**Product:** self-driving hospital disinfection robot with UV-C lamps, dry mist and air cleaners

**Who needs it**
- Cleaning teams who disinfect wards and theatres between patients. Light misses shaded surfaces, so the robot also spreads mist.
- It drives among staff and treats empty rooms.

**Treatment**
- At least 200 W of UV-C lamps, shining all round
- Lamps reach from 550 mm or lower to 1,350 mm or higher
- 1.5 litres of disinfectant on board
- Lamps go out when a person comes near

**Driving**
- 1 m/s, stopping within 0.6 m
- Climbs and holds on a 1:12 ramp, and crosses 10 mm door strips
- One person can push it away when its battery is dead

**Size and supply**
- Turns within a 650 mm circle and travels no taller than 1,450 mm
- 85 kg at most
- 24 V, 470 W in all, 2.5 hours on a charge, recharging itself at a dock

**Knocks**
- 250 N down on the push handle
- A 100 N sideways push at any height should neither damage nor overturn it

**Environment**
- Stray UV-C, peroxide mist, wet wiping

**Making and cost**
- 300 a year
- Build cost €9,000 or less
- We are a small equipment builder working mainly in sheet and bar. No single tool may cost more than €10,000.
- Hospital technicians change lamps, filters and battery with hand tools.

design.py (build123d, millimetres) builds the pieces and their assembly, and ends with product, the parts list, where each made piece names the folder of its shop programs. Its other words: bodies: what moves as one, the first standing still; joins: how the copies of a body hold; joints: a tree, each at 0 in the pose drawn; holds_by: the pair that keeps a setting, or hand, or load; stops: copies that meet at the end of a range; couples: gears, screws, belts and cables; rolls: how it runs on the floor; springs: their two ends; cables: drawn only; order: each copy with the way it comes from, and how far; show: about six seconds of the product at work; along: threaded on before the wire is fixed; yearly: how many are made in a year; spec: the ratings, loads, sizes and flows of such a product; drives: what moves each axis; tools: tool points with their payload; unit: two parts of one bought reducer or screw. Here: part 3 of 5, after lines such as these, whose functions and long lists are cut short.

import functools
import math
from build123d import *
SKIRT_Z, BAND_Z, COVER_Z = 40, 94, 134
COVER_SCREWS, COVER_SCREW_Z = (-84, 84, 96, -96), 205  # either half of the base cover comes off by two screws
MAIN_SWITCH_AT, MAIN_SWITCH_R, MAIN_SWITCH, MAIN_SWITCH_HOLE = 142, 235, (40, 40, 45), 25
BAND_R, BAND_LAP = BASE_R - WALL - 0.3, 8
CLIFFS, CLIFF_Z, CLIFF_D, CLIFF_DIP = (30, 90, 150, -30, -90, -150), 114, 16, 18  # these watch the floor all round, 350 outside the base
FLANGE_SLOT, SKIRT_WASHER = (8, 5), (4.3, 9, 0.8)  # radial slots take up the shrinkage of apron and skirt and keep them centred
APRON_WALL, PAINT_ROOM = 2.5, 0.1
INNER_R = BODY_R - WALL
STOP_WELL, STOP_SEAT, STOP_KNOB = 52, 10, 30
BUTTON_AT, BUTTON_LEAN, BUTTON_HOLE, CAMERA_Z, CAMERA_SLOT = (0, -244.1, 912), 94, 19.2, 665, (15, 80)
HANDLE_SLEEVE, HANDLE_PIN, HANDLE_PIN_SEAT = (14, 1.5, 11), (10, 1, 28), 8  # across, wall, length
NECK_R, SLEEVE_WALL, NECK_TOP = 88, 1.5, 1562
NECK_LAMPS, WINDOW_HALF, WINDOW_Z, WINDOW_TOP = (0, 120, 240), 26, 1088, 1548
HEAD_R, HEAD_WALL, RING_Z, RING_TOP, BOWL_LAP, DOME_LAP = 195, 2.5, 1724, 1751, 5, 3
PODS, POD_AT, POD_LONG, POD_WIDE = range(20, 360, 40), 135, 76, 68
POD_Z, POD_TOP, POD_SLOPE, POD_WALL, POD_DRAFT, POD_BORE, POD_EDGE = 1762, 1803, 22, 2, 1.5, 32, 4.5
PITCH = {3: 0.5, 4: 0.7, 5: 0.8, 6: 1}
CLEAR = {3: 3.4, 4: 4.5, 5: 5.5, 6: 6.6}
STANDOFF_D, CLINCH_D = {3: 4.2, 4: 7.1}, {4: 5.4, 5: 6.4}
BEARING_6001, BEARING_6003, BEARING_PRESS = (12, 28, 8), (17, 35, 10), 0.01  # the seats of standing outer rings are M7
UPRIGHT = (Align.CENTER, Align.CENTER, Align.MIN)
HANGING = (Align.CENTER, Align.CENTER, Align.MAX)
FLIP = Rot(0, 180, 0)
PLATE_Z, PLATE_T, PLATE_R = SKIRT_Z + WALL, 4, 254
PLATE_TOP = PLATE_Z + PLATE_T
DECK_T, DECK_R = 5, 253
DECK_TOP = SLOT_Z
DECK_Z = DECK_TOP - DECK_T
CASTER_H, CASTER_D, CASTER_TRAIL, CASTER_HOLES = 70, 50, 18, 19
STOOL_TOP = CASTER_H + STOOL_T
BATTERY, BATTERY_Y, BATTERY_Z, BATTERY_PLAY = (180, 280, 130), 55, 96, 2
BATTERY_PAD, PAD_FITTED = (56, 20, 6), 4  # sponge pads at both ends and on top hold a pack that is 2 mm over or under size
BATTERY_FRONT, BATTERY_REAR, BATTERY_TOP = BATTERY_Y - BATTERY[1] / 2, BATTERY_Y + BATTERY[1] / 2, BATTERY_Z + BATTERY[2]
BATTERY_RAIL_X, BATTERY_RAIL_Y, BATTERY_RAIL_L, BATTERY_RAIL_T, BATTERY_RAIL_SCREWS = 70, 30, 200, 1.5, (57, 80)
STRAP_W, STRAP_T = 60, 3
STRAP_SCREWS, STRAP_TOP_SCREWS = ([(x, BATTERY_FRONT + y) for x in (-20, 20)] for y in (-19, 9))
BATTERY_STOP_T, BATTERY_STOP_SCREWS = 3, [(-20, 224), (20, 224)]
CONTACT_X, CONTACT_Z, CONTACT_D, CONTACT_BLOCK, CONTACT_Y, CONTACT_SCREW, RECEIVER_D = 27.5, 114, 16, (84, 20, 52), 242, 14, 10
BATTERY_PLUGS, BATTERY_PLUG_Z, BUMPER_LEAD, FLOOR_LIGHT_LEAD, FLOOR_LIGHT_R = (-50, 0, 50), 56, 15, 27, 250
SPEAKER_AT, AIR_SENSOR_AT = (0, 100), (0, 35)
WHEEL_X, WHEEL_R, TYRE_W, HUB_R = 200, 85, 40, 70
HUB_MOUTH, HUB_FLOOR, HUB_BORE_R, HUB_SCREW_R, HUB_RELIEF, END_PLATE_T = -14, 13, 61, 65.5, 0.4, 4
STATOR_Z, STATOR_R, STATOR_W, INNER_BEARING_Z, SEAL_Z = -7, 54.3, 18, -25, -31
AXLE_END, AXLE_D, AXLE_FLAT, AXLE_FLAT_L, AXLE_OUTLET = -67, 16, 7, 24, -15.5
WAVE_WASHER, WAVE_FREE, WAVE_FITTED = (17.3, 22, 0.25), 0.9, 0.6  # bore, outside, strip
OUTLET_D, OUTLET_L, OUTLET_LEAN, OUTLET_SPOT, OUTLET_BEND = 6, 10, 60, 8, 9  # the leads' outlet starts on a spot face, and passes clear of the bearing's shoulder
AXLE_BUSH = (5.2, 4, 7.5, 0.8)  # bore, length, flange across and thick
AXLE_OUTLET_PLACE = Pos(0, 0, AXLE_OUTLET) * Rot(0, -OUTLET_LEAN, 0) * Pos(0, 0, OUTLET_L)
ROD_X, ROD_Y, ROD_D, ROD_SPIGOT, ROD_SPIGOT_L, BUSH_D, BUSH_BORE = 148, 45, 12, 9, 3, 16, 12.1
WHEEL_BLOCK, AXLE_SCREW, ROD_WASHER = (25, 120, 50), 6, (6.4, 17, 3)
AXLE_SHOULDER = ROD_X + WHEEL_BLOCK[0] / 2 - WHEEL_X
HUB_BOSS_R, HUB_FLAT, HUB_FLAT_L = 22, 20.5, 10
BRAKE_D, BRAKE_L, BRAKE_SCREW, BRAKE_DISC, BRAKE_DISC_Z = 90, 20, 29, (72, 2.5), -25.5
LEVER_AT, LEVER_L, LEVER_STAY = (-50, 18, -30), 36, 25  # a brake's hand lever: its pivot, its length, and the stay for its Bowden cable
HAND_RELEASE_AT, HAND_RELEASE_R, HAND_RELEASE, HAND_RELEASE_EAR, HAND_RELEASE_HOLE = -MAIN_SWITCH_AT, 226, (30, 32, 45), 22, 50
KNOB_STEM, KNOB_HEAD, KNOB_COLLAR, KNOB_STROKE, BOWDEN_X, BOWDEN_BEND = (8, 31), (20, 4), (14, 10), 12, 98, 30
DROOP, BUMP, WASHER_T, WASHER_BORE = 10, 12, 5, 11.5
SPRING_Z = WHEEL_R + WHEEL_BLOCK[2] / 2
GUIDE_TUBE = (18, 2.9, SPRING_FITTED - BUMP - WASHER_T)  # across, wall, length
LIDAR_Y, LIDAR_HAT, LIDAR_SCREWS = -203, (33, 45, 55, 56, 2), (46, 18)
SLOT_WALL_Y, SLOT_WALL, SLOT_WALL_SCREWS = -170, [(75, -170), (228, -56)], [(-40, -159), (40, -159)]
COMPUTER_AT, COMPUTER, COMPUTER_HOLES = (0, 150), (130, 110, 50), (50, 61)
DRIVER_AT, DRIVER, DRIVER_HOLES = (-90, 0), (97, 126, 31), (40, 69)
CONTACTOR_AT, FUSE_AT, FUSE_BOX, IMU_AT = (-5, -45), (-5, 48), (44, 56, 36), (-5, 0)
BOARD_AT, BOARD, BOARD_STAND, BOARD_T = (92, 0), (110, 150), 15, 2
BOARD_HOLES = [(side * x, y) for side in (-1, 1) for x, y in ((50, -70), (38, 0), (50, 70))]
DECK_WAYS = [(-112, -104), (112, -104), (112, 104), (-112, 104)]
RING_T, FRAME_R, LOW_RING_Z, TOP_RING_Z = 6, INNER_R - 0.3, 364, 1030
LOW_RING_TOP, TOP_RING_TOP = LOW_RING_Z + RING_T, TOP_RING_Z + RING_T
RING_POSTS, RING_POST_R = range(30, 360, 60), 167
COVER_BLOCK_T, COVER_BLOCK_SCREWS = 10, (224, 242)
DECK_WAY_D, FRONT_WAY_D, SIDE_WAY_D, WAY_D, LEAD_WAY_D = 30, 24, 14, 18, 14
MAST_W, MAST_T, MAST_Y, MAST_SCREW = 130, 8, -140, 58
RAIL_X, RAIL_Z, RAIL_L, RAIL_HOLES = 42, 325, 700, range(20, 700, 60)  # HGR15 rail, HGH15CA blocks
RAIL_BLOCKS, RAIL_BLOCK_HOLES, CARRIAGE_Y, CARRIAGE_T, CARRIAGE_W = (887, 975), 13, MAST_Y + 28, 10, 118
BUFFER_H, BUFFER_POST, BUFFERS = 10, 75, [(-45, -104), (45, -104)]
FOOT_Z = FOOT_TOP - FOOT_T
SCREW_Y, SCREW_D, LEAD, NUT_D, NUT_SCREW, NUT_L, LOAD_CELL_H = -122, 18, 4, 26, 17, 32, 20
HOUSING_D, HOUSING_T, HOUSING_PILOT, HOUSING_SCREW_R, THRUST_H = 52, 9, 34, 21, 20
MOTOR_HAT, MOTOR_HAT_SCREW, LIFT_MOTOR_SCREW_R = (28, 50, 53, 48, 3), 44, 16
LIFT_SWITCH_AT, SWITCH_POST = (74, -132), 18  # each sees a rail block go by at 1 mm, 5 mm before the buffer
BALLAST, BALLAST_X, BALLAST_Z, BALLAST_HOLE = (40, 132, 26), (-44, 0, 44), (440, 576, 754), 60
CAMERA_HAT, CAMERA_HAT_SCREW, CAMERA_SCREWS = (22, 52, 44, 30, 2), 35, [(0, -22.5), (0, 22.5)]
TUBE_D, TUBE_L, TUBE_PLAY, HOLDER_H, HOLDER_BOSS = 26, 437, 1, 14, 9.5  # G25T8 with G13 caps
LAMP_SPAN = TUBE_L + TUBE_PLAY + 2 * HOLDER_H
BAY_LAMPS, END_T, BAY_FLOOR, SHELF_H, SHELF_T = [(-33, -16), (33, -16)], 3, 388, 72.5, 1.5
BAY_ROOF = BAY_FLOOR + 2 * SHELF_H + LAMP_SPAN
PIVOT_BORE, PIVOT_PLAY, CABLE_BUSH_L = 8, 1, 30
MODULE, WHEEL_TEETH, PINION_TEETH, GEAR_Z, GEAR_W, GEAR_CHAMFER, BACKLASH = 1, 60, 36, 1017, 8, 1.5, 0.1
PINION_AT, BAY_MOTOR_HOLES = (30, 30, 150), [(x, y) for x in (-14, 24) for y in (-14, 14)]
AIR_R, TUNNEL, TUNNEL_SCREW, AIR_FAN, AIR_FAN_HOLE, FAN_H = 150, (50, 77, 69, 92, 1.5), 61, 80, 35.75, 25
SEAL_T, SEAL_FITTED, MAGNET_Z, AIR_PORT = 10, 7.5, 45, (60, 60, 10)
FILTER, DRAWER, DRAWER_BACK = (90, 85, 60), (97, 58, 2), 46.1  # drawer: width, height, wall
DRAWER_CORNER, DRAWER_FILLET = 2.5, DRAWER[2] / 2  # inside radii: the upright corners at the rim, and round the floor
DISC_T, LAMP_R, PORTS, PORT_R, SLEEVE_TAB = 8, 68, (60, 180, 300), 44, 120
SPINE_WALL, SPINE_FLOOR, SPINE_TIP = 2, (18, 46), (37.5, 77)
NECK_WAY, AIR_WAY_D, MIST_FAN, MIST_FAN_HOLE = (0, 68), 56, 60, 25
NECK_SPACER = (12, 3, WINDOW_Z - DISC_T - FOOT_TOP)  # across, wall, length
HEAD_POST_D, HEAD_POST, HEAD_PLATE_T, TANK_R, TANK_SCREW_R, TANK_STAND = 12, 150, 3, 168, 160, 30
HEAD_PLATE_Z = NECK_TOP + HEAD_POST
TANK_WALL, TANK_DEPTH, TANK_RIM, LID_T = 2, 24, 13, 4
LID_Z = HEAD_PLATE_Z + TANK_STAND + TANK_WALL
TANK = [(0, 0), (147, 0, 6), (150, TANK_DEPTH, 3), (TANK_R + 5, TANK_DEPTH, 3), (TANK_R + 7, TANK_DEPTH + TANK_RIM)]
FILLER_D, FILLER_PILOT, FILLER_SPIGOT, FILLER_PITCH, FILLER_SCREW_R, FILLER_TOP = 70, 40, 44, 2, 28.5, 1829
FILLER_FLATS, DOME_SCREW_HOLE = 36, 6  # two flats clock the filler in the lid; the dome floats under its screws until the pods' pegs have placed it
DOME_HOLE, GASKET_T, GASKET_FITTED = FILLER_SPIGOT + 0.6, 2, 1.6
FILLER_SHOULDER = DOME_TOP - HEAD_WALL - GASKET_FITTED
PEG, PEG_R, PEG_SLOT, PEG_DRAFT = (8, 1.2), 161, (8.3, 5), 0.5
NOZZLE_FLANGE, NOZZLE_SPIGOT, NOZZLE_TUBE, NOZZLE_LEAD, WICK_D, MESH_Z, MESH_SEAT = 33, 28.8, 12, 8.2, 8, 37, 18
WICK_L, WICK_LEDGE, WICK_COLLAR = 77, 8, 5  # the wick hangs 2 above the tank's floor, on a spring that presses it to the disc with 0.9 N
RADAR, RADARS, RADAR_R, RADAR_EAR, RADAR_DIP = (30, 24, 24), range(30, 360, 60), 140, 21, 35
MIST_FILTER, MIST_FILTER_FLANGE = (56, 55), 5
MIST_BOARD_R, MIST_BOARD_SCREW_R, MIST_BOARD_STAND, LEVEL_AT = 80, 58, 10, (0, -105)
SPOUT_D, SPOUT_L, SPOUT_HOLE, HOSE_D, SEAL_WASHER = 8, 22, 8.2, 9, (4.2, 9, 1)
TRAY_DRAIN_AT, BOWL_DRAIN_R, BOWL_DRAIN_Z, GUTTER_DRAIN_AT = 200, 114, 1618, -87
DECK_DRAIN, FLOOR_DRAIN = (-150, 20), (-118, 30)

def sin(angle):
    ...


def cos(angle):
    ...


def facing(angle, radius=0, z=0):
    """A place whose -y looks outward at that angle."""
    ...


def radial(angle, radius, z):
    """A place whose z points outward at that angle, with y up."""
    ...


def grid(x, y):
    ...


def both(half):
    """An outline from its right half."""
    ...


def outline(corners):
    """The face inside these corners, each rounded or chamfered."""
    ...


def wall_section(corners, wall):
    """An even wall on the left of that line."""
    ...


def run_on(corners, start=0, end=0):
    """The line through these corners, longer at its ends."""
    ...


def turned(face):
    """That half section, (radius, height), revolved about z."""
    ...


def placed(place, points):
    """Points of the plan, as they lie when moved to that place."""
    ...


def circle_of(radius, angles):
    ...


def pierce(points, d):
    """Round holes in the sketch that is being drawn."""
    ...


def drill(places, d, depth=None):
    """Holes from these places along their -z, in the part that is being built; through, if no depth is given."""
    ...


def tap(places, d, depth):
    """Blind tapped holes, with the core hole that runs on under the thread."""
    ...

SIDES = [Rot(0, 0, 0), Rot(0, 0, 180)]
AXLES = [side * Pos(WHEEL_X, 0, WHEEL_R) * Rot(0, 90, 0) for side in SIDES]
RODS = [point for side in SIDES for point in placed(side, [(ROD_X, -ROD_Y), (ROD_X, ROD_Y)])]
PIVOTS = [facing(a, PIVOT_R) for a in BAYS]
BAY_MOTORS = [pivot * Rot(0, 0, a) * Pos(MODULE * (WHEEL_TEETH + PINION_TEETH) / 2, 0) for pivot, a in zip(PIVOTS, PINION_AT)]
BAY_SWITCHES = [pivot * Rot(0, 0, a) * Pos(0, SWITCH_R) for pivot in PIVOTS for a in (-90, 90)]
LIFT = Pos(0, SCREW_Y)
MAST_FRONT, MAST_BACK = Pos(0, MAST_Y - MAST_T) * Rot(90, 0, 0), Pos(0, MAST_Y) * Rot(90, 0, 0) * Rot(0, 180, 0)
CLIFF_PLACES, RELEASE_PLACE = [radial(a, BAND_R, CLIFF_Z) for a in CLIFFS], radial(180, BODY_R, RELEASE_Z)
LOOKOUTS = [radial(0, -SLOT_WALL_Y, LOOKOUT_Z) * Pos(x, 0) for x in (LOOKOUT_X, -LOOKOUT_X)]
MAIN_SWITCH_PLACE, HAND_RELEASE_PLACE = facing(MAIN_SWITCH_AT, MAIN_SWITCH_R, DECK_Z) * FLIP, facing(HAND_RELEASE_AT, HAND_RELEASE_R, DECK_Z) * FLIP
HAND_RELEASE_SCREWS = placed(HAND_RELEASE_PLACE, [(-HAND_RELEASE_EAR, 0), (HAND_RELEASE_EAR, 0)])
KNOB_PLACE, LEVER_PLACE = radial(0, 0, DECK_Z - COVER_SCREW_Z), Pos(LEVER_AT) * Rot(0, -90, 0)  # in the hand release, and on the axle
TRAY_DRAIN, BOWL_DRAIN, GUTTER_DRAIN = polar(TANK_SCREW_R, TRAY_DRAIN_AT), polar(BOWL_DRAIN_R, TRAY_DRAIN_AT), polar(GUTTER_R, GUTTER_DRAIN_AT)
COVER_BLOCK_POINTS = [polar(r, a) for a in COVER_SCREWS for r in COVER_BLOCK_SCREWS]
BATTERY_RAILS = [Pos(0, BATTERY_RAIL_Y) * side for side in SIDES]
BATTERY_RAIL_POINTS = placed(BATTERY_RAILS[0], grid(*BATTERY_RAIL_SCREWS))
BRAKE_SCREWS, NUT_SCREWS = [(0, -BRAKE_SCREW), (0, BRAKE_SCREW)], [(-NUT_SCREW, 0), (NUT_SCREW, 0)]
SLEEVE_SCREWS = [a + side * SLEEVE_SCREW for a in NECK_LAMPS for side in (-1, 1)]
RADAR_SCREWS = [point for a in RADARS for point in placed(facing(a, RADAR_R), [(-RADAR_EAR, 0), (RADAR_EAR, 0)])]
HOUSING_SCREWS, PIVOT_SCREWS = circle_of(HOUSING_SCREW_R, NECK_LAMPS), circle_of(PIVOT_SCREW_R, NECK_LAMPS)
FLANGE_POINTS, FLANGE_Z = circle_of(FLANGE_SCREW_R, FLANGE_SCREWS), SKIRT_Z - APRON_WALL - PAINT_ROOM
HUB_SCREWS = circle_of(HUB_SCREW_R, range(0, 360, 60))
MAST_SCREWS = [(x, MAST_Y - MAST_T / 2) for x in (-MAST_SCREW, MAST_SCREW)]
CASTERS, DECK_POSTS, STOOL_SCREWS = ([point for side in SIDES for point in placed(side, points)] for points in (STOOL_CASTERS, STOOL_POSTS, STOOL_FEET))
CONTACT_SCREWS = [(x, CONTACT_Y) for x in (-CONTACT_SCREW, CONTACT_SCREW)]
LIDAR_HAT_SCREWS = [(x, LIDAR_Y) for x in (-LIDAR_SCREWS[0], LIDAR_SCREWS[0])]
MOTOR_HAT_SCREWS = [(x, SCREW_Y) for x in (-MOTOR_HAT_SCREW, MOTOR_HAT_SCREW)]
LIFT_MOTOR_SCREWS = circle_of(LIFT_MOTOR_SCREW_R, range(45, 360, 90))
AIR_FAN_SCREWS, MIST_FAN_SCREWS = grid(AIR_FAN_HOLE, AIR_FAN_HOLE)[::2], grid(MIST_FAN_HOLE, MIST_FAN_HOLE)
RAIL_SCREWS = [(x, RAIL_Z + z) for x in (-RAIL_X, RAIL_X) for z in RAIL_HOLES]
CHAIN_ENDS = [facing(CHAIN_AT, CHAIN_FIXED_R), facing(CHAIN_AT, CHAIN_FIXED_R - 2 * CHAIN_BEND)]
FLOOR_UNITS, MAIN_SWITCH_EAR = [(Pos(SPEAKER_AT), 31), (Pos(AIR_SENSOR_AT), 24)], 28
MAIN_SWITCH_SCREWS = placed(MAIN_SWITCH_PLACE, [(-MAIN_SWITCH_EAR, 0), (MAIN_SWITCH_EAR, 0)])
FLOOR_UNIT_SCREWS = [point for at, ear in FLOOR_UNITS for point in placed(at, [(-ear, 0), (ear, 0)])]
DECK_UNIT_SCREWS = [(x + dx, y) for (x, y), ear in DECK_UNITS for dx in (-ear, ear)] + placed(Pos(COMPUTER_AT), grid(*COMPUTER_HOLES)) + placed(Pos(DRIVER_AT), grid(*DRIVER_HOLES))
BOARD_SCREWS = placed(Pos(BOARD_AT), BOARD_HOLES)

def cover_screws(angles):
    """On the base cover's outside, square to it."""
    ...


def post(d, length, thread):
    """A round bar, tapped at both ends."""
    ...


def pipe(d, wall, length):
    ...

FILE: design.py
def drawer_plan(less):
    """The drawer's rim, curved at the front to take the hatch."""
    with BuildSketch() as plan:
        with Locations((0, DRAWER_BACK - less)):
            Rectangle(DRAWER[0] - 2 * less, 140, align=(Align.CENTER, Align.MAX))
        with Locations((0, AIR_R)):
            Circle(INNER_R - less, mode=Mode.INTERSECT)
    return plan.sketch


def drawer_pockets():
    """The filter's pocket and the empty one before it."""
    width, height, wall = DRAWER
    with BuildPart() as pockets:
        with BuildSketch(Plane.XY.offset(height)) as rim:
            add(drawer_plan(wall))
            with Locations((0, wall - DRAWER_BACK - 0.5)):
                Rectangle(width, 1, mode=Mode.SUBTRACT)
            fillet(rim.vertices(), DRAWER_CORNER)
        extrude(amount=wall - height, taper=1)
        fillet(pockets.edges().group_by(Axis.Z)[0], DRAWER_FILLET)
    return pockets.part


def make_drawer():
    with BuildPart() as drawer:
        with BuildSketch(Plane.XY.offset(DRAWER[1])) as rim:
            add(drawer_plan(0))
            fillet(rim.vertices(), DRAWER_CORNER + DRAWER[2])
        extrude(amount=-DRAWER[1], taper=1)
        fillet(drawer.faces().sort_by(Axis.Z)[0].edges(), DRAWER_FILLET + DRAWER[2])  # it rides up on the seal
        add(drawer_pockets(), mode=Mode.SUBTRACT)
        with BuildSketch():
            RectangleRounded(*AIR_PORT)
        extrude(amount=DRAWER[2], mode=Mode.SUBTRACT)
    return drawer.part


# ---------------------------------------------------------------- inside the neck and head

def spine_section():
    """A six-sided duct with three mirror troughs for the tubes and three screw ports."""
    (half, floor), (tip, reach), t = SPINE_FLOOR, SPINE_TIP, SPINE_WALL
    corners = lambda *points: [point for a in NECK_LAMPS for point in placed(facing(a), points)]
    with BuildSketch() as section:
        add(outline(corners((-half, -floor), (half, -floor))))
        for a in NECK_LAMPS:
            add(facing(a) * wall_section([(-tip, -reach), (-half, -floor), (half, -floor), (tip, -reach)], t))
        for a in PORTS:
            with Locations(facing(a, PORT_R)):
                Circle(4.6)
                Rectangle(7, 6.5, align=(Align.CENTER, Align.MIN))
        add(outline(corners((1.2 - half, t - floor), (half - 1.2, t - floor))), mode=Mode.SUBTRACT)
        pierce(circle_of(PORT_R, PORTS), 5 - PITCH[5])
        Circle(NECK_R - SLEEVE_WALL - 0.2, mode=Mode.INTERSECT)
    return section.sketch


def make_spine():
    with BuildPart() as spine:
        extrude(spine_section(), amount=LAMP_SPAN)
        drill([Pos(*point, z) * turn for point in circle_of(PORT_R, PORTS) for z, turn in ((0, FLIP), (LAMP_SPAN, Pos()))], 5, 16)
    return spine.part


def make_neck_disc():
    with BuildPart() as disc:
        with BuildSketch():
            Circle(NECK_R - SLEEVE_WALL - 0.2)
            pierce([(0, 0)], AIR_WAY_D)
            pierce([NECK_WAY], WAY_D)
            pierce(circle_of(PORT_R, PORTS), CLEAR[5])
            pierce(circle_of(LAMP_R, NECK_LAMPS), CLEAR[4])
            pierce(circle_of(LAMP_R - HOLDER_BOSS, NECK_LAMPS), 6.4)
            pierce(MIST_FAN_SCREWS, 4)
        extrude(amount=DISC_T)
        tap([radial(a, NECK_R - SLEEVE_WALL - 0.2, DISC_T / 2) for a in SLEEVE_SCREWS], 3, 8)
    return disc.part


def make_neck_spacer():
    return pipe(*NECK_SPACER)


def make_head_post():
    return post(HEAD_POST_D, HEAD_POST, 5)


def make_head_plate():
    """Carries the tank, and shields the mist board that hangs under it."""
    with BuildPart() as plate:
        with BuildSketch():
            Circle(TANK_R)
            pierce(circle_of(PORT_R, PORTS), CLEAR[5])
            pierce(circle_of(TANK_SCREW_R, NECK_LAMPS), STANDOFF_D[4])
            pierce(circle_of(MIST_BOARD_SCREW_R, NECK_LAMPS), STANDOFF_D[3])
            pierce([LEVEL_AT], 12)
            pierce(RADAR_SCREWS, 4)
            with Locations(facing(TRAY_DRAIN_AT, TANK_R)):
                SlotOverall(32, 16, rotation=90, mode=Mode.SUBTRACT)  # the drain hose
        extrude(amount=HEAD_PLATE_T)
    return plate.part


def make_tank():
    """1.5 litres. Its rim stands round the lid and makes a drained drip tray of 0.6 litres under the nozzles."""
    with BuildPart() as tank:
        add(turned(wall_section(run_on(TANK, end=2), TANK_WALL)))
        split(bisect_by=Plane.XY.offset(TANK[-1][1]), keep=Keep.BOTTOM)
        drill(circle_of(TANK_SCREW_R, NECK_LAMPS), 5)
        drill([TRAY_DRAIN], SPOUT_HOLE)
    return tank.part


def filler_pilot(more):
    with BuildSketch() as pilot:
        Circle(FILLER_PILOT / 2 + more)
        Rectangle(FILLER_FLATS + 2 * more, FILLER_D, mode=Mode.INTERSECT)
    return pilot.sketch


def make_tank_lid():
    """The pegs' slots and the drain lie in the welded flange, which closes them off from the tank."""
    with BuildPart() as lid:
        with BuildSketch():
            Circle(TANK_R)
            add(filler_pilot(0.12), mode=Mode.SUBTRACT)
            with Locations(*[facing(a, PEG_R) for a in PODS]):
                Rectangle(*PEG_SLOT, mode=Mode.SUBTRACT)
            pierce([TRAY_DRAIN], SPOUT_HOLE)
            pierce(circle_of(POD_AT, PODS), 16)
            pierce(circle_of(TANK_SCREW_R, NECK_LAMPS), CLEAR[4])
        extrude(amount=LID_T)
    return lid.part


def make_filler():
    """Welded to the tank's lid; the dome is screwed to its shoulder, and the cap to its M44 x 2 thread. The tank is sucked empty through it."""
    shoulder, top = FILLER_SHOULDER - LID_Z - LID_T, FILLER_TOP - LID_Z - LID_T
    with BuildPart() as filler:
        add(turned(outline([(16, -LID_T, -0.5), (FILLER_PILOT / 2, -LID_T, -0.5), (FILLER_PILOT / 2, 0), (FILLER_D / 2, 0, -0.3), (FILLER_D / 2, shoulder, -0.5),
                            (FILLER_SPIGOT / 2, shoulder), (FILLER_SPIGOT / 2, top, -1.3), (16, top, -1)])))
        with Locations(*[side * Pos(FILLER_FLATS / 2, 0) for side in SIDES]):
            Box(5, FILLER_PILOT, LID_T, align=(Align.MIN, Align.CENTER, Align.MAX), mode=Mode.SUBTRACT)
        drill([(*point, shoulder) for point in circle_of(FILLER_SCREW_R, NECK_LAMPS)], 3.3, 16)
    return filler.part


def make_filler_gasket():
    with BuildPart() as gasket:
        with BuildSketch():
            Circle(FILLER_D / 2)
            pierce([(0, 0)], FILLER_SPIGOT)
            pierce(circle_of(FILLER_SCREW_R, NECK_LAMPS), CLEAR[4])
        extrude(amount=GASKET_T)
    return gasket.part


def make_control_board():
    with BuildPart() as board:
        with BuildSketch():
            RectangleRounded(*BOARD, 3)
            pierce(BOARD_HOLES, 3.2)
        extrude(amount=BOARD_T)
    return board.part


def make_mist_board():
    with BuildPart() as board:
        with BuildSketch():
            Circle(MIST_BOARD_R)
            pierce(circle_of(PORT_R, PORTS), 14)
            pierce(circle_of(MIST_BOARD_SCREW_R, NECK_LAMPS), 3.2)
        extrude(amount=BOARD_T)
    return board.part

# ---------------------------------------------------------------- standard parts

HEADS = {"ISO4762": {3: (5.5, 3), 4: (7, 4), 5: (8.5, 5), 6: (10, 6)}, "ISO7380": {3: (5.7, 1.65), 4: (7.6, 2.2), 5: (9.5, 2.75), 6: (10.5, 3.3)},
         "ISO10642": {3: (6.7, 1.86), 6: (13.4, 3.72)}, "TAPPING": {4.2: (8, 3.5)}}
KEYS = {3: 2.5, 4: 3, 4.2: 2.5, 5: 4, 6: 5}
CAP, BUTTON, SUNK, GRUB = "ISO4762", "ISO7380", "ISO10642", "ISO4026"
SCREWS = {
    "Caster screw": (BUTTON, 5, 10), "Stool screw": (BUTTON, 6, 35), "Post screw": (BUTTON, 6, 16), "Battery rail screw": (BUTTON, 4, 6), "Chassis screw": (BUTTON, 6, 16), "Deck screw": (BUTTON, 6, 16), "Strap screw": (BUTTON, 4, 8),
    "Skirt screw": (BUTTON, 4, 12), "Contact screw": (CAP, 5, 60), "Floor unit screw": (BUTTON, 4, 6), "Deck unit screw": (BUTTON, 4, 6), "Hub screw": (CAP, 4, 12),
    "Axle screw": (GRUB, 6, 16), "Board screw": (BUTTON, 3, 8), "Lidar screw": (BUTTON, 4, 8), "Hanger screw": (BUTTON, 4, 8), "Lift motor screw": (BUTTON, 4, 8),
    "Ring post screw": (BUTTON, 6, 16), "Body screw": (BUTTON, 6, 16), "Frame foot screw": (BUTTON, 6, 16), "Frame top screw": (BUTTON, 6, 16), "Mast screw": (CAP, 5, 16),
    "Rail screw": (CAP, 4, 16), "Carriage screw": (CAP, 4, 14), "Gusset screw": (CAP, 5, 20), "Foot screw": (CAP, 5, 20), "Nut screw": (CAP, 4, 16), "Thrust screw": (CAP, 4, 25),
    "Lower housing screw": (CAP, 4, 14), "Upper housing screw": (CAP, 4, 14), "Switch screw": (CAP, 3, 12), "Chain screw": (BUTTON, 4, 8), "Ballast screw": (BUTTON, 4, 8),
    "Camera screw": (BUTTON, 3, 5), "Cover screw": (BUTTON, 4, 12), "Shell stud": ("TAPPING", 4.2, 13), "Hook screw": (CAP, 3, 25), "Panel screw": (BUTTON, 3, 12),
    "Handle screw": (SUNK, 6, 45), "Handle block screw": (CAP, 5, 25), "Shoulder screw": (BUTTON, 4, 10), "Pivot screw": (BUTTON, 3, 6), "Tie screw": (BUTTON, 4, 12),
    "Shelf screw": (BUTTON, 4, 8), "Door screw": ("TAPPING", 4.2, 16), "Bay holder screw": (BUTTON, 4, 6), "Stop pin": (BUTTON, 5, 35), "Gear screw": (GRUB, 4, 8),
    "Pinion screw": (GRUB, 4, 6), "Bay motor screw": (BUTTON, 4, 12), "Tunnel screw": (BUTTON, 4, 6), "Air fan screw": (BUTTON, 4, 35), "Mist fan screw": (CAP, 4, 40),
    "Neck holder screw": (BUTTON, 4, 12), "Spine screw": (CAP, 5, 90), "Spine stud": ("ROD", 5, 35), "Head screw": (BUTTON, 5, 12), "Mist board screw": (BUTTON, 3, 6),
    "Tank screw": (BUTTON, 4, 16), "Dome screw": ("TAPPING", 4.2, 13), "Brake screw": (CAP, 4, 35), "Cover block screw": (BUTTON, 4, 12), "Battery stop screw": (BUTTON, 4, 8),
    "Main switch screw": (BUTTON, 4, 6), "Load cell screw": (CAP, 4, 16), "Duct screw": (BUTTON, 4, 6), "Sleeve screw": (SUNK, 3, 8), "Radar screw": (BUTTON, 4, 6),
    "Hand release screw": (BUTTON, 4, 6)}


@functools.cache
def screw(kind, d, length):
    across, high = HEADS.get(kind, {}).get(d, (d, 0))
    head = {"ISO4762": [(d / 2, 0), (across / 2, 0), (across / 2, high, -high / 10), (0, high)],
            "ISO7380": [(d / 2, 0), (across / 2, 0), (across / 2, 0.15 * high), (0.35 * across, 0.8 * high), (0.2 * across, high), (0, high)],
            "TAPPING": [(d / 2, 0), (across / 2, 0), (across / 2, 0.55 * high), (0.32 * across, high), (0, high)],
            "ISO10642": [(d / 2, -high), (across / 2, 0), (0, 0)]}.get(kind, [(d / 2, 0), (0, 0)])
    with BuildPart() as part:
        add(turned(outline([(0, -length), (d / 2, -length, -0.12 * d), *head])))
        if kind != "ROD":
            with BuildSketch(Plane.XY.offset(head[-1][1])):
                RegularPolygon(KEYS[d] / 2 * (1 if kind == "ISO4762" else 0.62), 6, major_radius=False)
            extrude(amount=-0.35 * d, mode=Mode.SUBTRACT)
    return part.part


@functools.cache
def nut(d, flats, high, insert=0):
    with BuildPart() as part:
        with BuildSketch():
            RegularPolygon(flats / 2, 6, major_radius=False)
            Circle(d / 2, mode=Mode.SUBTRACT)
        extrude(amount=high)
        if insert:
            add(Pos(0, 0, high) * washer(d, 0.9 * flats, insert))
    return part.part


@functools.cache
def standoff(d, length):
    return pipe(STANDOFF_D[d], (STANDOFF_D[d] - d) / 2, length)


@functools.cache
def revolved(*corners):
    """A round bought part, from its half section."""
    with BuildPart() as part:
        add(turned(outline(list(corners))))
    return part.part


def washer(bore, outside, thick):
    return revolved((bore / 2, 0), (outside / 2, 0), (outside / 2, thick), (bore / 2, thick))


def inner_ring(bore, outside, width):
    rim = bore / 2 + 0.16 * (outside - bore)
    return revolved((bore / 2, 0, -0.3), (rim, 0), (rim, width), (bore / 2, width, -0.3))


def outer_ring(bore, outside, width):
    rim = bore / 2 + 0.16 * (outside - bore) + 0.3
    return revolved((rim, 0), (outside / 2, 0, -0.3), (outside / 2, width, -0.3), (rim, width))


def clinch_nut(d, outside):
    return revolved((d / 2, -0.9), (CLINCH_D[d] / 2, -0.9), (CLINCH_D[d] / 2, 0), (outside / 2, 0), (outside / 2, 2), (d / 2, 2))


def hex_spacer(d, flats, length, stud):
    with BuildPart() as spacer:
        with BuildSketch():
            RegularPolygon(flats / 2, 6, major_radius=False)
        extrude(amount=length)
        Cylinder(d / 2, stud, align=HANGING)
        drill([(0, 0, length)], d, 8)
    return spacer.part


def make_lock_nut():
    """Bears on the inner ring only."""
    with BuildPart() as lock_nut:
        add(turned(outline([(6, 0), (8.5, 0), (10.5, 1.2), (10.5, 7.6, -0.8), (6, 7.6)])))
        with PolarLocations(10.5, 4):
            Box(3, 3, 20, mode=Mode.SUBTRACT)
    return lock_nut.part


def make_handle_pin():
    """Slotted spring pin, light type, ISO 13337, as a shear sleeve round an M6 screw."""
    d, wall, length = HANDLE_PIN
    with BuildPart() as pin:
        add(turned(outline([(d / 2 - wall, 0), (d / 2, 0, -0.5), (d / 2, length, -0.5), (d / 2 - wall, length)])))
        Box(d, 1, length, align=(Align.MIN, Align.CENTER, Align.MIN), mode=Mode.SUBTRACT)
    return pin.part


def make_axle_bush():
    """Lies on the axle's spot face, and keeps the motor's leads off the outlet's edge."""
    (bore, length, flange, t), seat = AXLE_BUSH, OUTLET_D / 2 + 0.015
    return revolved((bore / 2, -length), (seat, -length), (seat, 0), (flange / 2, 0), (flange / 2, t), (bore / 2, t))


def make_wave_washer():
    """At its free height."""
    bore, outside, t = WAVE_WASHER
    half = [(0, 0), (6.5, WAVE_FREE - t), (9, 0), (outside, 0)]
    with BuildPart() as wave:
        with BuildSketch(Plane.XZ):
            add(wall_section([(-x, z) for x, z in half[:0:-1]] + half, t))
        extrude(amount=outside, both=True)
        add(Pos(0, 0, -1) * washer(bore, outside, 3), mode=Mode.INTERSECT)
    return wave.part


def o_ring(bore, cord):
    with BuildPart() as ring:
        Torus((bore + cord) / 2, cord / 2)
    return ring.part


# ---------------------------------------------------------------- bought units

def make_caster_plate():
    with BuildPart() as plate:
        with BuildSketch(Plane.XY.offset(CASTER_H)):
            RectangleRounded(50, 50, 5)
            pierce(grid(CASTER_HOLES, CASTER_HOLES), CLEAR[5])
        extrude(amount=-2.5)
        add(turned(outline([(0, 55), (8, 55), (8, 57), (5, 57), (5, 63), (19, 63), (19, CASTER_H - 2.5), (0, CASTER_H - 2.5)])))
    return plate.part


def make_caster_fork():
    axle = CASTER_D / 2
    with BuildPart() as fork:
        with BuildSketch(Plane.YZ):
            add(outline([(-12, 60), (CASTER_TRAIL - 7, axle - 7, 4), (CASTER_TRAIL + 8, axle - 7, 4), (CASTER_TRAIL + 6, 48), (12, 60)]))
        extrude(amount=13.5, both=True)
        Box(21, 80, 140, mode=Mode.SUBTRACT)
        add(turned(outline([(5.05, 57.05), (19, 57.05), (19, 63), (5.05, 63)])))
        with Locations((0, CASTER_TRAIL, axle)):
            Cylinder(4, 24, rotation=(0, 90, 0))
    return fork.part


def make_caster_wheel():
    return revolved((4.05, -10.3), (14, -10.3), (14, -10), (CASTER_D / 2, -10, 5), (CASTER_D / 2, 10, 5), (14, 10), (14, 10.3), (4.05, 10.3))


def make_stator():
    with BuildPart() as stator:
        with BuildSketch():
            Circle(STATOR_R)
            Circle(10, mode=Mode.SUBTRACT)
            with PolarLocations(STATOR_R - 9, 27):
                Trapezoid(5, 20, 86, rotation=-90, mode=Mode.SUBTRACT)
        extrude(amount=STATOR_W)
    return stator.part


def make_encoder_head():
    with BuildPart() as head:
        with Locations((22.5, 0)):
            Box(9, 16, 2, align=HANGING)
    return head.part


def lever_bracket():
    """On a brake's rim, about the hand lever's pivot: a fork with its pin, and the stay that the Bowden cable's sheath bears on."""
    stay, top = -LEVER_STAY, LEVER_L + 6
    with BuildPart() as bracket:
        with BuildSketch(Plane.XZ):
            add(outline([(5, -13), (5, 5, 4), (-5, 5, 4), (-5, -4), (stay + 3, -4, 2), (stay + 3, top), (stay, top), (stay, -7, 5), (-8, -7), (-8, -13)]))
        extrude(amount=6, both=True)
        Box(12, 4.2, 11, mode=Mode.SUBTRACT)
        Cylinder(2, 6, rotation=(90, 0, 0))
        drill([Pos(stay, 0, LEVER_L) * Rot(0, -90, 0)], 3, 3)
    return bracket.part


def make_brake():
    """Magnet, armature and end plate, in the axle's coordinates: springs clamp the disc unless the coil is fed or the hand lever pulled."""
    bore, end, (d, thick) = HUB_BOSS_R + 2, AXLE_SHOULDER + BRAKE_L, BRAKE_DISC
    low, high = BRAKE_DISC_Z - 0.2, BRAKE_DISC_Z + thick + 0.2
    with BuildPart() as brake:
        add(turned(outline([(bore, AXLE_SHOULDER), (BRAKE_D / 2, AXLE_SHOULDER, -1), (BRAKE_D / 2, end, -0.5), (bore, end), (bore, high), (d / 2 + 1, high), (d / 2 + 1, low), (bore, low)])))
        drill([Pos(*point, AXLE_SHOULDER) * FLIP for point in BRAKE_SCREWS], 4, 12)
        add(LEVER_PLACE * lever_bracket())
    return brake.part


def make_brake_lever():
    with BuildPart() as lever:
        with BuildSketch(Plane.XZ):
            SlotCenterPoint((0, LEVER_L / 2), (0, LEVER_L), 9)
            pierce([(0, 0)], 4.1)
        extrude(amount=2, both=True)
    return lever.part


def make_hand_release():
    """Its knob lies behind a finger hole in the service cover. Pulled, it latches and holds both brakes off without power; a twist lets them on again."""
    (collar, thick), back = KNOB_COLLAR, HAND_RELEASE[1] / 2
    with BuildPart() as case:
        add(eared(HAND_RELEASE, HAND_RELEASE_EAR))
        drill([KNOB_PLACE * Pos(0, 0, back)], KNOB_STEM[0] + 0.2, back)
        drill([KNOB_PLACE * Pos(0, 0, KNOB_STROKE)], collar + 0.2, thick + KNOB_STROKE)
        drill([KNOB_PLACE * Pos(0, y) for y in (-4, 4)], 2, back)
    return case.part


def make_release_knob():
    (collar, thick), (stem, length), (head, high) = KNOB_COLLAR, KNOB_STEM, KNOB_HEAD
    return revolved((0, -thick), (collar / 2, -thick), (collar / 2, 0), (stem / 2, 0), (stem / 2, length, 2), (head / 2, length, 1), (head / 2, length + high, 2), (0, length + high))


def make_brake_disc():
    with BuildSketch() as bore:
        Circle(HUB_BOSS_R + 0.03)
        Rectangle(BRAKE_D, 2 * HUB_FLAT + 0.06, mode=Mode.INTERSECT)
    with BuildPart() as disc:
        Cylinder(BRAKE_DISC[0] / 2, BRAKE_DISC[1], align=UPRIGHT)
        extrude(bore.sketch, amount=BRAKE_DISC[1], mode=Mode.SUBTRACT)
    return disc.part


def make_cliff_sensor():
    """Looks along z, and down through its slanting window."""
    with BuildPart() as sensor:
        add(turned(outline([(0, -20), (CLIFF_D / 2, -20, -0.5), (CLIFF_D / 2, 0), (CLIFF_D / 2 + 1.5, 0), (CLIFF_D / 2 + 1.5, 1, -0.5), (0, 1)])))
        drill([Rot(CLIFF_DIP, 0, 0) * Pos(0, 0, 4)], 10, 6)
    return sensor.part


def make_dock_receiver():
    r, back, out = RECEIVER_D / 2 + 0.03, -CONTACT_BLOCK[1], BAND_R - CONTACT_Y - CONTACT_BLOCK[1] / 2
    return revolved((0, back), (r, back, -0.5), (r, 0), (CONTACT_D / 2, 0), (CONTACT_D / 2, out, 2), (0, out))


def make_battery():
    with BuildPart() as battery:
        Box(*BATTERY, align=UPRIGHT)
        fillet(battery.edges(), 4)
        with Locations(*[(x, BATTERY[1] / 2, BATTERY_PLUG_Z) for x in BATTERY_PLUGS]):
            Box(24, 16, 14)
    return battery.part


def eared(size, ear):
    """A small case that stands on a flange with a screw hole at each end."""
    with BuildPart() as case:
        Box(*size, align=UPRIGHT)
        fillet(case.edges().filter_by(Axis.Z), 2)
        with BuildSketch():
            SlotCenterToCenter(2 * ear, 11)
            pierce([(-ear, 0), (ear, 0)], CLEAR[4])
        extrude(amount=2)
    return case.part


def make_main_switch():
    with BuildPart() as switch:
        add(eared(MAIN_SWITCH, MAIN_SWITCH_EAR))
        with Locations(Pos(0, -MAIN_SWITCH[1] / 2, DECK_Z - COVER_SCREW_Z) * Rot(12, 0, 0)):
            Box(14, 6, 18)
    return switch.part


def finned(size, holes):
    """A case with cooling fins, on a flange with four screw holes."""
    with BuildPart() as case:
        Box(*size, align=UPRIGHT)
        with Locations((0, 0, size[2])):
            with GridLocations(9, 0, int(size[0] / 9) - 1, 1):
                Box(5, size[1], 12, mode=Mode.SUBTRACT)
        with BuildSketch():
            RectangleRounded(size[0], 2 * holes[1] + 12, 4)
            pierce(grid(*holes), CLEAR[4])
        extrude(amount=2)
    return case.part


def make_lidar():
    high = LIDAR_HAT[1] + DECK_T
    with BuildPart() as lidar:
        Box(60, 60, high, align=UPRIGHT)
        fillet(lidar.edges().filter_by(Axis.Z), 5)
        add(turned(outline([(0, high), (29, high), (27, high + 34, 5), (0, high + 34)])))
        drill([Pos(x, 0) * FLIP for x in (-LIDAR_SCREWS[1], LIDAR_SCREWS[1])], 4, 8)
    return lidar.part


def make_camera():
    with BuildPart() as camera:
        with BuildSketch():
            SlotOverall(90, 25, rotation=90)
        extrude(amount=25)
        drill([(0, y, 25) for y in (-30, -8, 12, 30)], 8, 0.5)
        drill([Pos(point) * FLIP for point in CAMERA_SCREWS], 3, 4)
    return camera.part


def rail_section(more):
    half = 7.5 + more
    return outline(both([(half, 0), (half, 8), (half - 1.5, 10), (half, 12), (half, 15 + more)]))


def make_rail():
    """Along y, on z = 0."""
    with BuildPart() as rail:
        extrude(Plane.XZ * rail_section(0), amount=RAIL_L, dir=(0, 1, 0))
        drill([(0, y, 15) for y in RAIL_HOLES], CLEAR[4])
        drill([(0, y, 15) for y in RAIL_HOLES], 7.5, 5.3)
    return rail.part


def make_rail_block():
    with BuildPart() as block:
        with Locations((0, 0, 28)):
            Box(34, 61, 23.7, align=HANGING)
        extrude(Plane.XZ * rail_section(0.03), amount=40, both=True, mode=Mode.SUBTRACT)
        drill([(*point, 28) for point in grid(RAIL_BLOCK_HOLES, RAIL_BLOCK_HOLES)], 4, 6)
    return block.part


def make_lead_screw():
    """Tr18 x 4 to ISO 2904, whose 13.5 core cleans up at the 12 mm ends that the supplier machines; z = 0 at the deck's top."""
    shoulder, top = 2 * BEARING_6001[2], TOP_RING_TOP - 3 - PIVOT_PLAY - DECK_TOP
    return revolved((0, -33), (4, -33, -0.5), (4, -10), (6, -10, -0.5), (6, shoulder), (SCREW_D / 2, shoulder, -1), (SCREW_D / 2, top, -1), (5.99, top), (5.99, top + 10, -0.5), (0, top + 10))


def nut_flange():
    with BuildSketch() as flange:
        Circle(NUT_SCREW + 5)
        Rectangle(50, 28, mode=Mode.INTERSECT)
    return flange.sketch


def make_lead_nut():
    with BuildPart() as lead_nut:
        extrude(nut_flange(), amount=-8)
        Cylinder(NUT_D / 2, NUT_L, align=HANGING)
        drill([(0, 0)], SCREW_D + 0.1)
        drill(NUT_SCREWS, CLEAR[4])
    return lead_nut.part


def make_load_cell():
    """All that the lead nut gives the neck passes through it."""
    with BuildPart() as cell:
        extrude(nut_flange(), amount=LOAD_CELL_H)
        drill([(0, 0)], SCREW_D + 2)
        drill([end * Pos(point) for end in (FLIP, Pos(0, 0, LOAD_CELL_H)) for point in NUT_SCREWS], 4, 9)
    return cell.part


def make_lift_motor():
    """Planetary gearbox, motor and encoder, hanging from its face."""
    with BuildPart() as motor:
        add(turned(outline([(4.05, 2), (11, 2), (11, 0), (21, 0, -0.5), (21, -38), (20, -38), (20, -102), (18, -102), (18, -118, 2), (0, -118), (0, -10), (4.05, -10)])))
        drill(LIFT_MOTOR_SCREWS, 4, 8)
    return motor.part


def flat_shaft(length):
    """An 8 mm output shaft with a flat, from 10 inside its gearbox."""
    with BuildPart() as shaft:
        with Locations((0, 0, -10)):
            Cylinder(3.99, length + 10, align=UPRIGHT)
        with Locations((3, 0, length)):
            Box(2, 10, 14, align=(Align.MIN, Align.CENTER, Align.MAX), mode=Mode.SUBTRACT)
    return shaft.part


def make_bay_motor():
    """Worm gearmotor, standing on its face with the shaft downward."""
    with BuildPart() as motor:
        with BuildSketch():
            with Locations((9, 0)):
                RectangleRounded(58, 40, 4)
        extrude(amount=32)
        with BuildSketch(Plane.YZ.offset(38)):
            with Locations((0, 16)):
                Circle(15.5)
        extrude(amount=57)
        drill([Pos(point) * FLIP for point in BAY_MOTOR_HOLES], 4, 7)
        drill([FLIP], 8.1, 10)
    return motor.part


def make_buffer():
    return revolved((0, -4), (2, -4), (2, 0), (8, 0), (8, BUFFER_H, 2), (0, BUFFER_H))


def make_end_switch():
    """Proximity switch, hanging from z = 0; it senses at its -y end."""
    with BuildPart() as switch:
        with Locations((0, -3)):
            Box(8, 22, 8, align=HANGING)
        drill([(0, 0)], CLEAR[3])
    return switch.part


def make_ballast():
    with BuildPart() as ballast:
        Box(BALLAST[0], BALLAST[1] - 24, BALLAST[2], align=UPRIGHT)
        chamfer(ballast.edges().filter_by(Axis.Y).group_by(Axis.Z)[-1], 3)
        with BuildSketch():
            RectangleRounded(*BALLAST[:2], 3)
            pierce([(0, -BALLAST_HOLE), (0, BALLAST_HOLE)], CLEAR[4])
        extrude(amount=2)
    return ballast.part


def make_tube():
    with BuildPart() as tube:
        add(turned(outline([(0, 0), (TUBE_D / 2, 0, -1), (TUBE_D / 2, 14), (TUBE_D / 2 - 0.4, 14), (TUBE_D / 2 - 0.4, TUBE_L - 14), (TUBE_D / 2, TUBE_L - 14), (TUBE_D / 2, TUBE_L, -1), (0, TUBE_L)])))
        with Locations(*[(x, 0, TUBE_L / 2) for x in (-6.35, 6.35)]):
            Cylinder(1.2, TUBE_L + 14)
    return tube.part


def make_lamp_holder():
    """G13, rotary lock: the pins go in by the slot and are turned a quarter."""
    with BuildPart() as holder:
        Cylinder(15, HOLDER_H, align=UPRIGHT)
        with Locations((0, HOLDER_BOSS)):
            Cylinder(3, 3, align=HANGING)
        drill([(0, 0, HOLDER_H)], 15.1, 7.5)
        with Locations((0, 0, HOLDER_H)):
            Box(3, 16, 7.5, align=(Align.CENTER, Align.MAX, Align.MAX), mode=Mode.SUBTRACT)
        drill([FLIP], 4, 5.5)
    return holder.part


@functools.cache
def fan(size, hole):
    with BuildPart() as frame:
        with BuildSketch():
            RectangleRounded(size, size, 4)
            Circle(size / 2 - 2, mode=Mode.SUBTRACT)
            Circle(size / 5)
            with PolarLocations(size / 3, 7):
                Rectangle(size / 3, 1.5, rotation=12)
            pierce(grid(hole, hole), CLEAR[4])
        extrude(amount=FAN_H)
    return frame.part


def make_plasma_cell():
    """Air comes in from below and leaves by the spout, against the shell's holes."""
    high, half = 98, AIR_FAN / 2
    with BuildPart() as cell:
        for wall, low, mode in ((0, 0, Mode.ADD), (9, 4, Mode.SUBTRACT)):
            with BuildSketch(Plane.XY.offset(low)):
                add(outline(both([(half - wall, half - wall), (half - wall, -20), (66 - wall / 3, -42), (66 - wall / 3, -80)])))
                with Locations((0, AIR_R)):
                    Circle(INNER_R - 1 + wall, mode=Mode.INTERSECT)
            extrude(amount=high - 2 * low, mode=mode)
        drill([FLIP], 60, 4)
        with GridLocations(10, 0, 5, 1):
            with Locations((0, 0, 20)):
                Box(1, 2 * half - 10, high - 22, align=UPRIGHT)
        with Locations(*AIR_FAN_SCREWS):
            Cylinder(4, 13, align=UPRIGHT)
        drill([Pos(point) * FLIP for point in AIR_FAN_SCREWS], 4, 10)
    return cell.part


def make_filter():
    with BuildPart() as cassette:
        Box(*FILTER, align=UPRIGHT)
        fillet(cassette.faces().sort_by(Axis.Z)[-1].edges(), 3)
        chamfer(cassette.faces().sort_by(Axis.Z)[0].edges(), 1)
        with Locations((0, 0, FILTER[2])):
            with GridLocations(8, 0, 8, 1):
                Box(4, AIR_PORT[1], 2 * FILTER[2] - 8, mode=Mode.SUBTRACT)
    return cassette.part


def make_mist_filter():
    """A cage with a closed top on the mist fan: its sleeve takes the droplets and the peroxide out of the head's air."""
    d, high = MIST_FILTER
    with BuildPart() as cartridge:
        with BuildSketch():
            RectangleRounded(MIST_FAN, MIST_FAN, 4)
            pierce(MIST_FAN_SCREWS, CLEAR[4])
        extrude(amount=MIST_FILTER_FLANGE)
        Cylinder(d / 2, high, align=UPRIGHT)
        drill([FLIP], d - 10, high - 2)
        with BuildSketch(Plane.XY.offset(MIST_FILTER_FLANGE + 3)):
            with PolarLocations(d / 2, 18):
                Rectangle(16, 4)
        extrude(amount=high - MIST_FILTER_FLANGE - 7, mode=Mode.SUBTRACT)
    return cartridge.part


def make_radar():
    """Hangs from its ears; its slanting face looks outward and down."""
    with BuildPart() as radar:
        add(eared(RADAR, RADAR_EAR))
        split(bisect_by=Plane((0, -RADAR[1] / 2, 3), z_dir=(0, cos(RADAR_DIP), -sin(RADAR_DIP))))
    return radar.part


def make_spout():
    """Flange, M8 x 1 thread and hose barb."""
    r, end = SPOUT_D / 2, -SPOUT_L
    return revolved((2.3, end), (2.9, end), (3.5, end + 4), (3, end + 4), (3, -12), (r, -12), (r, 0), (6, 0), (5.5, 0.8), (2.3, 0.8))


def make_stop_button():
    return revolved((0, -32), (11, -32), (11, 0), (14.5, 0), (14.5, 5), (9, 5), (9, 9), (STOP_KNOB / 2, 9), (STOP_KNOB / 2, 17, 2), (0, 19))


def make_power_button():
    return revolved((0, -30), (9.5, -30), (9.5, 0), (12.5, 0), (11, 2), (8, 2), (8, 1.2), (0, 1.2))


def make_grommet():
    return revolved((NOZZLE_TUBE / 2 - 0.4, -2), (7.8, -2), (8.7, 0), (8, 0), (8, LID_T), (10, LID_T), (10, LID_T + 2), (NOZZLE_TUBE / 2 - 0.4, LID_T + 2))


def cable_grommet(hole, plate):
    r = hole / 2
    return revolved((r - 1, -1.5), (r, -1.5), (r + 0.7, 0), (r, 0), (r, plate), (r + 1, plate), (r + 1, plate + 1.5), (r - 1, plate + 1.5))


def make_wick():
    low, top = MESH_Z - WICK_L, MESH_Z
    return revolved((0, low), (WICK_D / 2, low), (WICK_D / 2, top), (0, top))


def make_nozzle_plug():
    """Its clip grips the nozzle's stem, and it comes up with it through the pod's bore."""
    grip = NOZZLE_TUBE / 2 + 1.25
    with BuildPart() as plug:
        add(Pos(0, 0, 12) * washer(2 * grip, 2 * grip + 2, 6))
        Box(3, 10, 20, align=(Align.CENTER, Align.MIN, Align.MIN), mode=Mode.SUBTRACT)
        with Locations((0, -grip - 0.2, 8)):
            Box(7, 5, 14, align=(Align.CENTER, Align.MAX, Align.MIN))
    return plug.part


# ---------------------------------------------------------------- where the copies stand

def on(points, z=0):
    return [Pos(*point, z) for point in points]


def under(points, z=0):
    return [Pos(*point, z) * FLIP for point in points]


def each(frames, places):
    return [frame * place for frame in frames for place in places]


def level(*heights):
    return [Pos(0, 0, z) for z in heights]


def round_at(angles, radius, z):
    return [facing(a, radius, z) for a in angles]


ORIGIN, AXIS = [Pos()], [(0, 0)]
BLOCKS_AT = each(SIDES, [Pos(ROD_X, 0, WHEEL_R)])
BAY_ENDS = each(PIVOTS, [Pos(0, 0, BAY_FLOOR), Pos(0, 0, BAY_ROOF) * FLIP])  # z runs from an end plate's inner face toward the tubes
PINIONS = each(BAY_MOTORS, [Rot(0, 0, 180 / PINION_TEETH)])
NECK_ENDS = [Pos(0, 0, WINDOW_Z), Pos(0, 0, NECK_TOP - DISC_T) * FLIP]
NECK_HOLDERS = each(NECK_ENDS, round_at(NECK_LAMPS, LAMP_R, 0))
BAY_HOLDERS = each(BAY_ENDS, on(BAY_LAMPS, SHELF_H))
POD_PLACES = round_at(PODS, POD_AT, POD_Z)
RECEIVER_PLACE = Pos(0, CONTACT_Y + CONTACT_BLOCK[1] / 2, CONTACT_Z) * Rot(-90, 0, 0)
CONTACT_PLACES = [RECEIVER_PLACE * Pos(x, 0) for x in (-CONTACT_X, CONTACT_X)]
LIFT_MOTOR_Z = DECK_Z - MOTOR_HAT[1] - MOTOR_HAT[4]
TUNNEL_TOP = LOW_RING_TOP + TUNNEL[1] + TUNNEL[4]
DRAWER_Z = LOW_RING_TOP + SEAL_FITTED
BOARD_Z = DECK_Z + BOARD_STAND
MIST_BOARD_Z = HEAD_PLATE_Z + HEAD_PLATE_T - MIST_BOARD_STAND
BOWL_FLOOR = NECK_TOP + HEAD_WALL
CAMERA_PLACE = MAST_FRONT * Pos(0, CAMERA_Z)
SWITCHES = each(BAY_SWITCHES, level(LOW_RING_Z)) + [Pos(*LIFT_SWITCH_AT, z) * Rot(0, 0, -90) for z in (LOW_RING_Z - SWITCH_POST, TOP_RING_Z - 2 * SWITCH_POST)]
CHAIN_PLACES = [end * Pos(0, 0, z) * FLIP for end, z in zip(CHAIN_ENDS, (TOP_RING_Z, FOOT_Z))]
LOWER_HOUSINGS, UPPER_HOUSINGS = each(PIVOTS, under(AXIS, LOW_RING_Z)), each(PIVOTS + [LIFT], level(TOP_RING_TOP))
WHEEL_BEARINGS = each(AXLES, level(INNER_BEARING_Z, HUB_FLOOR))
THRUST_BEARINGS = each([LIFT], level(DECK_TOP, DECK_TOP + BEARING_6001[2]))
STRAP_PADS = [radial(180, BATTERY_FRONT - PAD_FITTED, z) for z in (BATTERY_Z + 14, BATTERY_TOP - 14)] + under([(0, BATTERY_FRONT + 25)], DECK_Z - STRAP_T)
STOP_PADS = [radial(0, -BATTERY_REAR - PAD_FITTED, BATTERY_TOP - z) for z in (14, 36)]

PLACES = {
    # chassis
    "Bottom plate": level(PLATE_Z), "Caster stool": each(SIDES, level(CASTER_H)), "Stool spacer": on(STOOL_SCREWS, PLATE_TOP), "Stool screw": under(STOOL_SCREWS, PLATE_Z),
    "Caster plate": on(CASTERS), "Caster fork": on(CASTERS), "Caster wheel": each(on(CASTERS), [Pos(0, CASTER_TRAIL, CASTER_D / 2) * Rot(0, 90, 0)]),
    "Caster screw": each(on(CASTERS), under(grid(CASTER_HOLES, CASTER_HOLES), CASTER_H - 2.5)), "Floor grommet": on([FLOOR_DRAIN], PLATE_Z),
    "Deck post": on(DECK_POSTS, STOOL_TOP), "Post screw": under(DECK_POSTS, CASTER_H), "Rod washer": under(RODS, PLATE_Z) + on(RODS, DECK_TOP),
    "Chassis screw": under(RODS, PLATE_Z - ROD_WASHER[2]), "Deck screw": on(RODS, DECK_TOP + ROD_WASHER[2]) + on(DECK_POSTS, DECK_TOP),
    "Battery rail": each(BATTERY_RAILS, level(PLATE_TOP)), "Battery rail screw": on(BATTERY_RAIL_POINTS, PLATE_TOP + BATTERY_RAIL_T), "Battery": [Pos(0, BATTERY_Y, BATTERY_Z)],
    "Battery strap": level(PLATE_TOP), "Strap screw": on(STRAP_SCREWS, PLATE_TOP + STRAP_T) + on(STRAP_TOP_SCREWS, DECK_TOP),
    "Battery stop": level(DECK_Z), "Battery stop screw": on(BATTERY_STOP_SCREWS, DECK_TOP), "Battery pad": STRAP_PADS + STOP_PADS,
    "Contact block": [Pos(0, CONTACT_Y, STOOL_TOP)], "Contact screw": on(CONTACT_SCREWS, STOOL_TOP + CONTACT_BLOCK[2]), "Charging contact": CONTACT_PLACES, "Dock receiver": [RECEIVER_PLACE],
    "Contact washer": each(CONTACT_PLACES, under(AXIS, -CONTACT_BLOCK[1])), "Contact nut": each(CONTACT_PLACES, under(AXIS, -CONTACT_BLOCK[1] - 1.6)),
    "Cliff sensor": CLIFF_PLACES + LOOKOUTS, "Speaker": on([SPEAKER_AT], PLATE_TOP), "Air sensor": on([AIR_SENSOR_AT], PLATE_TOP), "Floor unit screw": on(FLOOR_UNIT_SCREWS, PLATE_TOP + 2),
    "Skirt": ORIGIN, "Apron": level(-PAINT_ROOM), "Skirt washer": under(FLANGE_POINTS, FLANGE_Z), "Skirt screw": under(FLANGE_POINTS, FLANGE_Z - SKIRT_WASHER[2]), "Floor light": level(SKIRT_Z - 2),
    "Dark band": ORIGIN, "Rear band": ORIGIN, "Bumper": SIDES, "Base cover": ORIGIN, "Service cover": ORIGIN,
    "Cover block": [facing(a - 90) * Rot(90, 0, 0) * Pos(0, 0, -COVER_BLOCK_T / 2) for a in COVER_SCREWS], "Cover block screw": on(COVER_BLOCK_POINTS, DECK_TOP), "Cover screw": cover_screws(COVER_SCREWS),
    "Main switch": [MAIN_SWITCH_PLACE], "Main switch screw": under(MAIN_SWITCH_SCREWS, DECK_Z - 2),

    # drive wheels
    "Guide rod": on(RODS, PLATE_TOP), "Guide tube": on(RODS, DECK_Z - GUIDE_TUBE[2]), "Droop washer": on(RODS, PLATE_TOP), "Bump washer": on(RODS, SPRING_Z + BUMP),
    "Wheel spring": on(RODS, SPRING_Z), "Guide bush": on(RODS, SPRING_Z - WHEEL_BLOCK[2]), "Wheel carrier": BLOCKS_AT,
    "Axle screw": each(BLOCKS_AT, on([(-AXLE_SCREW, 0), (AXLE_SCREW, 0)], AXLE_FLAT + SCREWS["Axle screw"][2])),
    "Axle": AXLES, "Stator": each(AXLES, level(STATOR_Z)), "Encoder head": each(AXLES, [Pos(0, 0, STATOR_Z) * Rot(0, 0, 110)]), "Rotor": each(AXLES, level(STATOR_Z)),
    "Hub": AXLES, "Hub plate": AXLES, "Tyre": AXLES, "Hub screw": each(AXLES, under(HUB_SCREWS, HUB_MOUTH - END_PLATE_T)),
    "Lip seal": each(AXLES, level(SEAL_Z)), "Encoder ring": each(AXLES, level(HUB_MOUTH + 2)), "Wheel bearing inner": WHEEL_BEARINGS, "Wheel bearing outer": WHEEL_BEARINGS,
    "Brake": AXLES, "Brake disc": each(AXLES, level(BRAKE_DISC_Z)), "Brake screw": each(AXLES, under(BRAKE_SCREWS, AXLE_SHOULDER - WHEEL_BLOCK[0])),
    "Axle bush": each(AXLES, [AXLE_OUTLET_PLACE]), "Wave washer": each(AXLES, level(HUB_FLOOR - WAVE_FITTED)), "Brake lever": each(AXLES, [LEVER_PLACE]),
    "Hand release": [HAND_RELEASE_PLACE], "Release knob": [HAND_RELEASE_PLACE * KNOB_PLACE], "Hand release screw": under(HAND_RELEASE_SCREWS, DECK_Z - 2),
    # deck
    "Deck": level(DECK_Z), "Deck grommet": on(DECK_WAYS, DECK_Z), "Hose grommet": on([DECK_DRAIN], DECK_Z),
    "Ring post": round_at(RING_POSTS, RING_POST_R, DECK_TOP), "Ring post screw": under(circle_of(RING_POST_R, RING_POSTS), DECK_Z),
    "Lidar bracket": under([(0, LIDAR_Y)], DECK_Z), "Lidar": on([(0, LIDAR_Y)], DECK_Z - LIDAR_HAT[1]),
    "Lidar screw": under([(x, LIDAR_Y) for x in (-LIDAR_SCREWS[1], LIDAR_SCREWS[1])], DECK_Z - LIDAR_HAT[1] - LIDAR_HAT[4]),
    "Hanger screw": under(LIDAR_HAT_SCREWS, DECK_Z - LIDAR_HAT[4]) + under(MOTOR_HAT_SCREWS, DECK_Z - MOTOR_HAT[4]),
    "Slot wall": level(DECK_TOP), "Computer": on([COMPUTER_AT], DECK_TOP), "Wheel driver": on([DRIVER_AT], DECK_TOP), "Contactor": on([CONTACTOR_AT], DECK_TOP),
    "Fuse box": on([FUSE_AT], DECK_TOP), "Inertial unit": on([IMU_AT], DECK_TOP), "Deck unit screw": on(DECK_UNIT_SCREWS, DECK_TOP + 2) + on(SLOT_WALL_SCREWS, DECK_TOP + 1.5),
    "Board standoff": on(BOARD_SCREWS, DECK_Z), "Control board": on([BOARD_AT], BOARD_Z), "Board screw": on(BOARD_SCREWS, BOARD_Z + BOARD_T),
    # lift
    "Thrust housing": [LIFT * Pos(0, 0, DECK_TOP)], "Thrust screw": each([LIFT], on(HOUSING_SCREWS, DECK_TOP + THRUST_H)),
    "Thrust bearing inner": THRUST_BEARINGS, "Thrust bearing outer": THRUST_BEARINGS, "Lead screw": [LIFT * Pos(0, 0, DECK_TOP)], "Lock nut": each([LIFT], under(AXIS, DECK_TOP)),
    "Coupling": [LIFT * Pos(0, 0, LIFT_MOTOR_Z + 10)], "Motor bracket": each([LIFT], under(AXIS, DECK_Z)), "Lift motor": [LIFT * Pos(0, 0, LIFT_MOTOR_Z)],
    "Lift motor shaft": [LIFT * Pos(0, 0, LIFT_MOTOR_Z)], "Lift motor screw": each([LIFT], on(LIFT_MOTOR_SCREWS, LIFT_MOTOR_Z + MOTOR_HAT[4])),
    "Mast": [MAST_FRONT * Pos(0, 0, -MAST_T)], "Mast screw": under(MAST_SCREWS, DECK_Z) + on(MAST_SCREWS, TOP_RING_TOP),
    "Rail": each([MAST_BACK], on([(-RAIL_X, RAIL_Z), (RAIL_X, RAIL_Z)])), "Rail screw": each([MAST_BACK], on(RAIL_SCREWS, 9.7)),
    "Rail block": each([MAST_BACK], on([(x, z) for x in (-RAIL_X, RAIL_X) for z in RAIL_BLOCKS])),
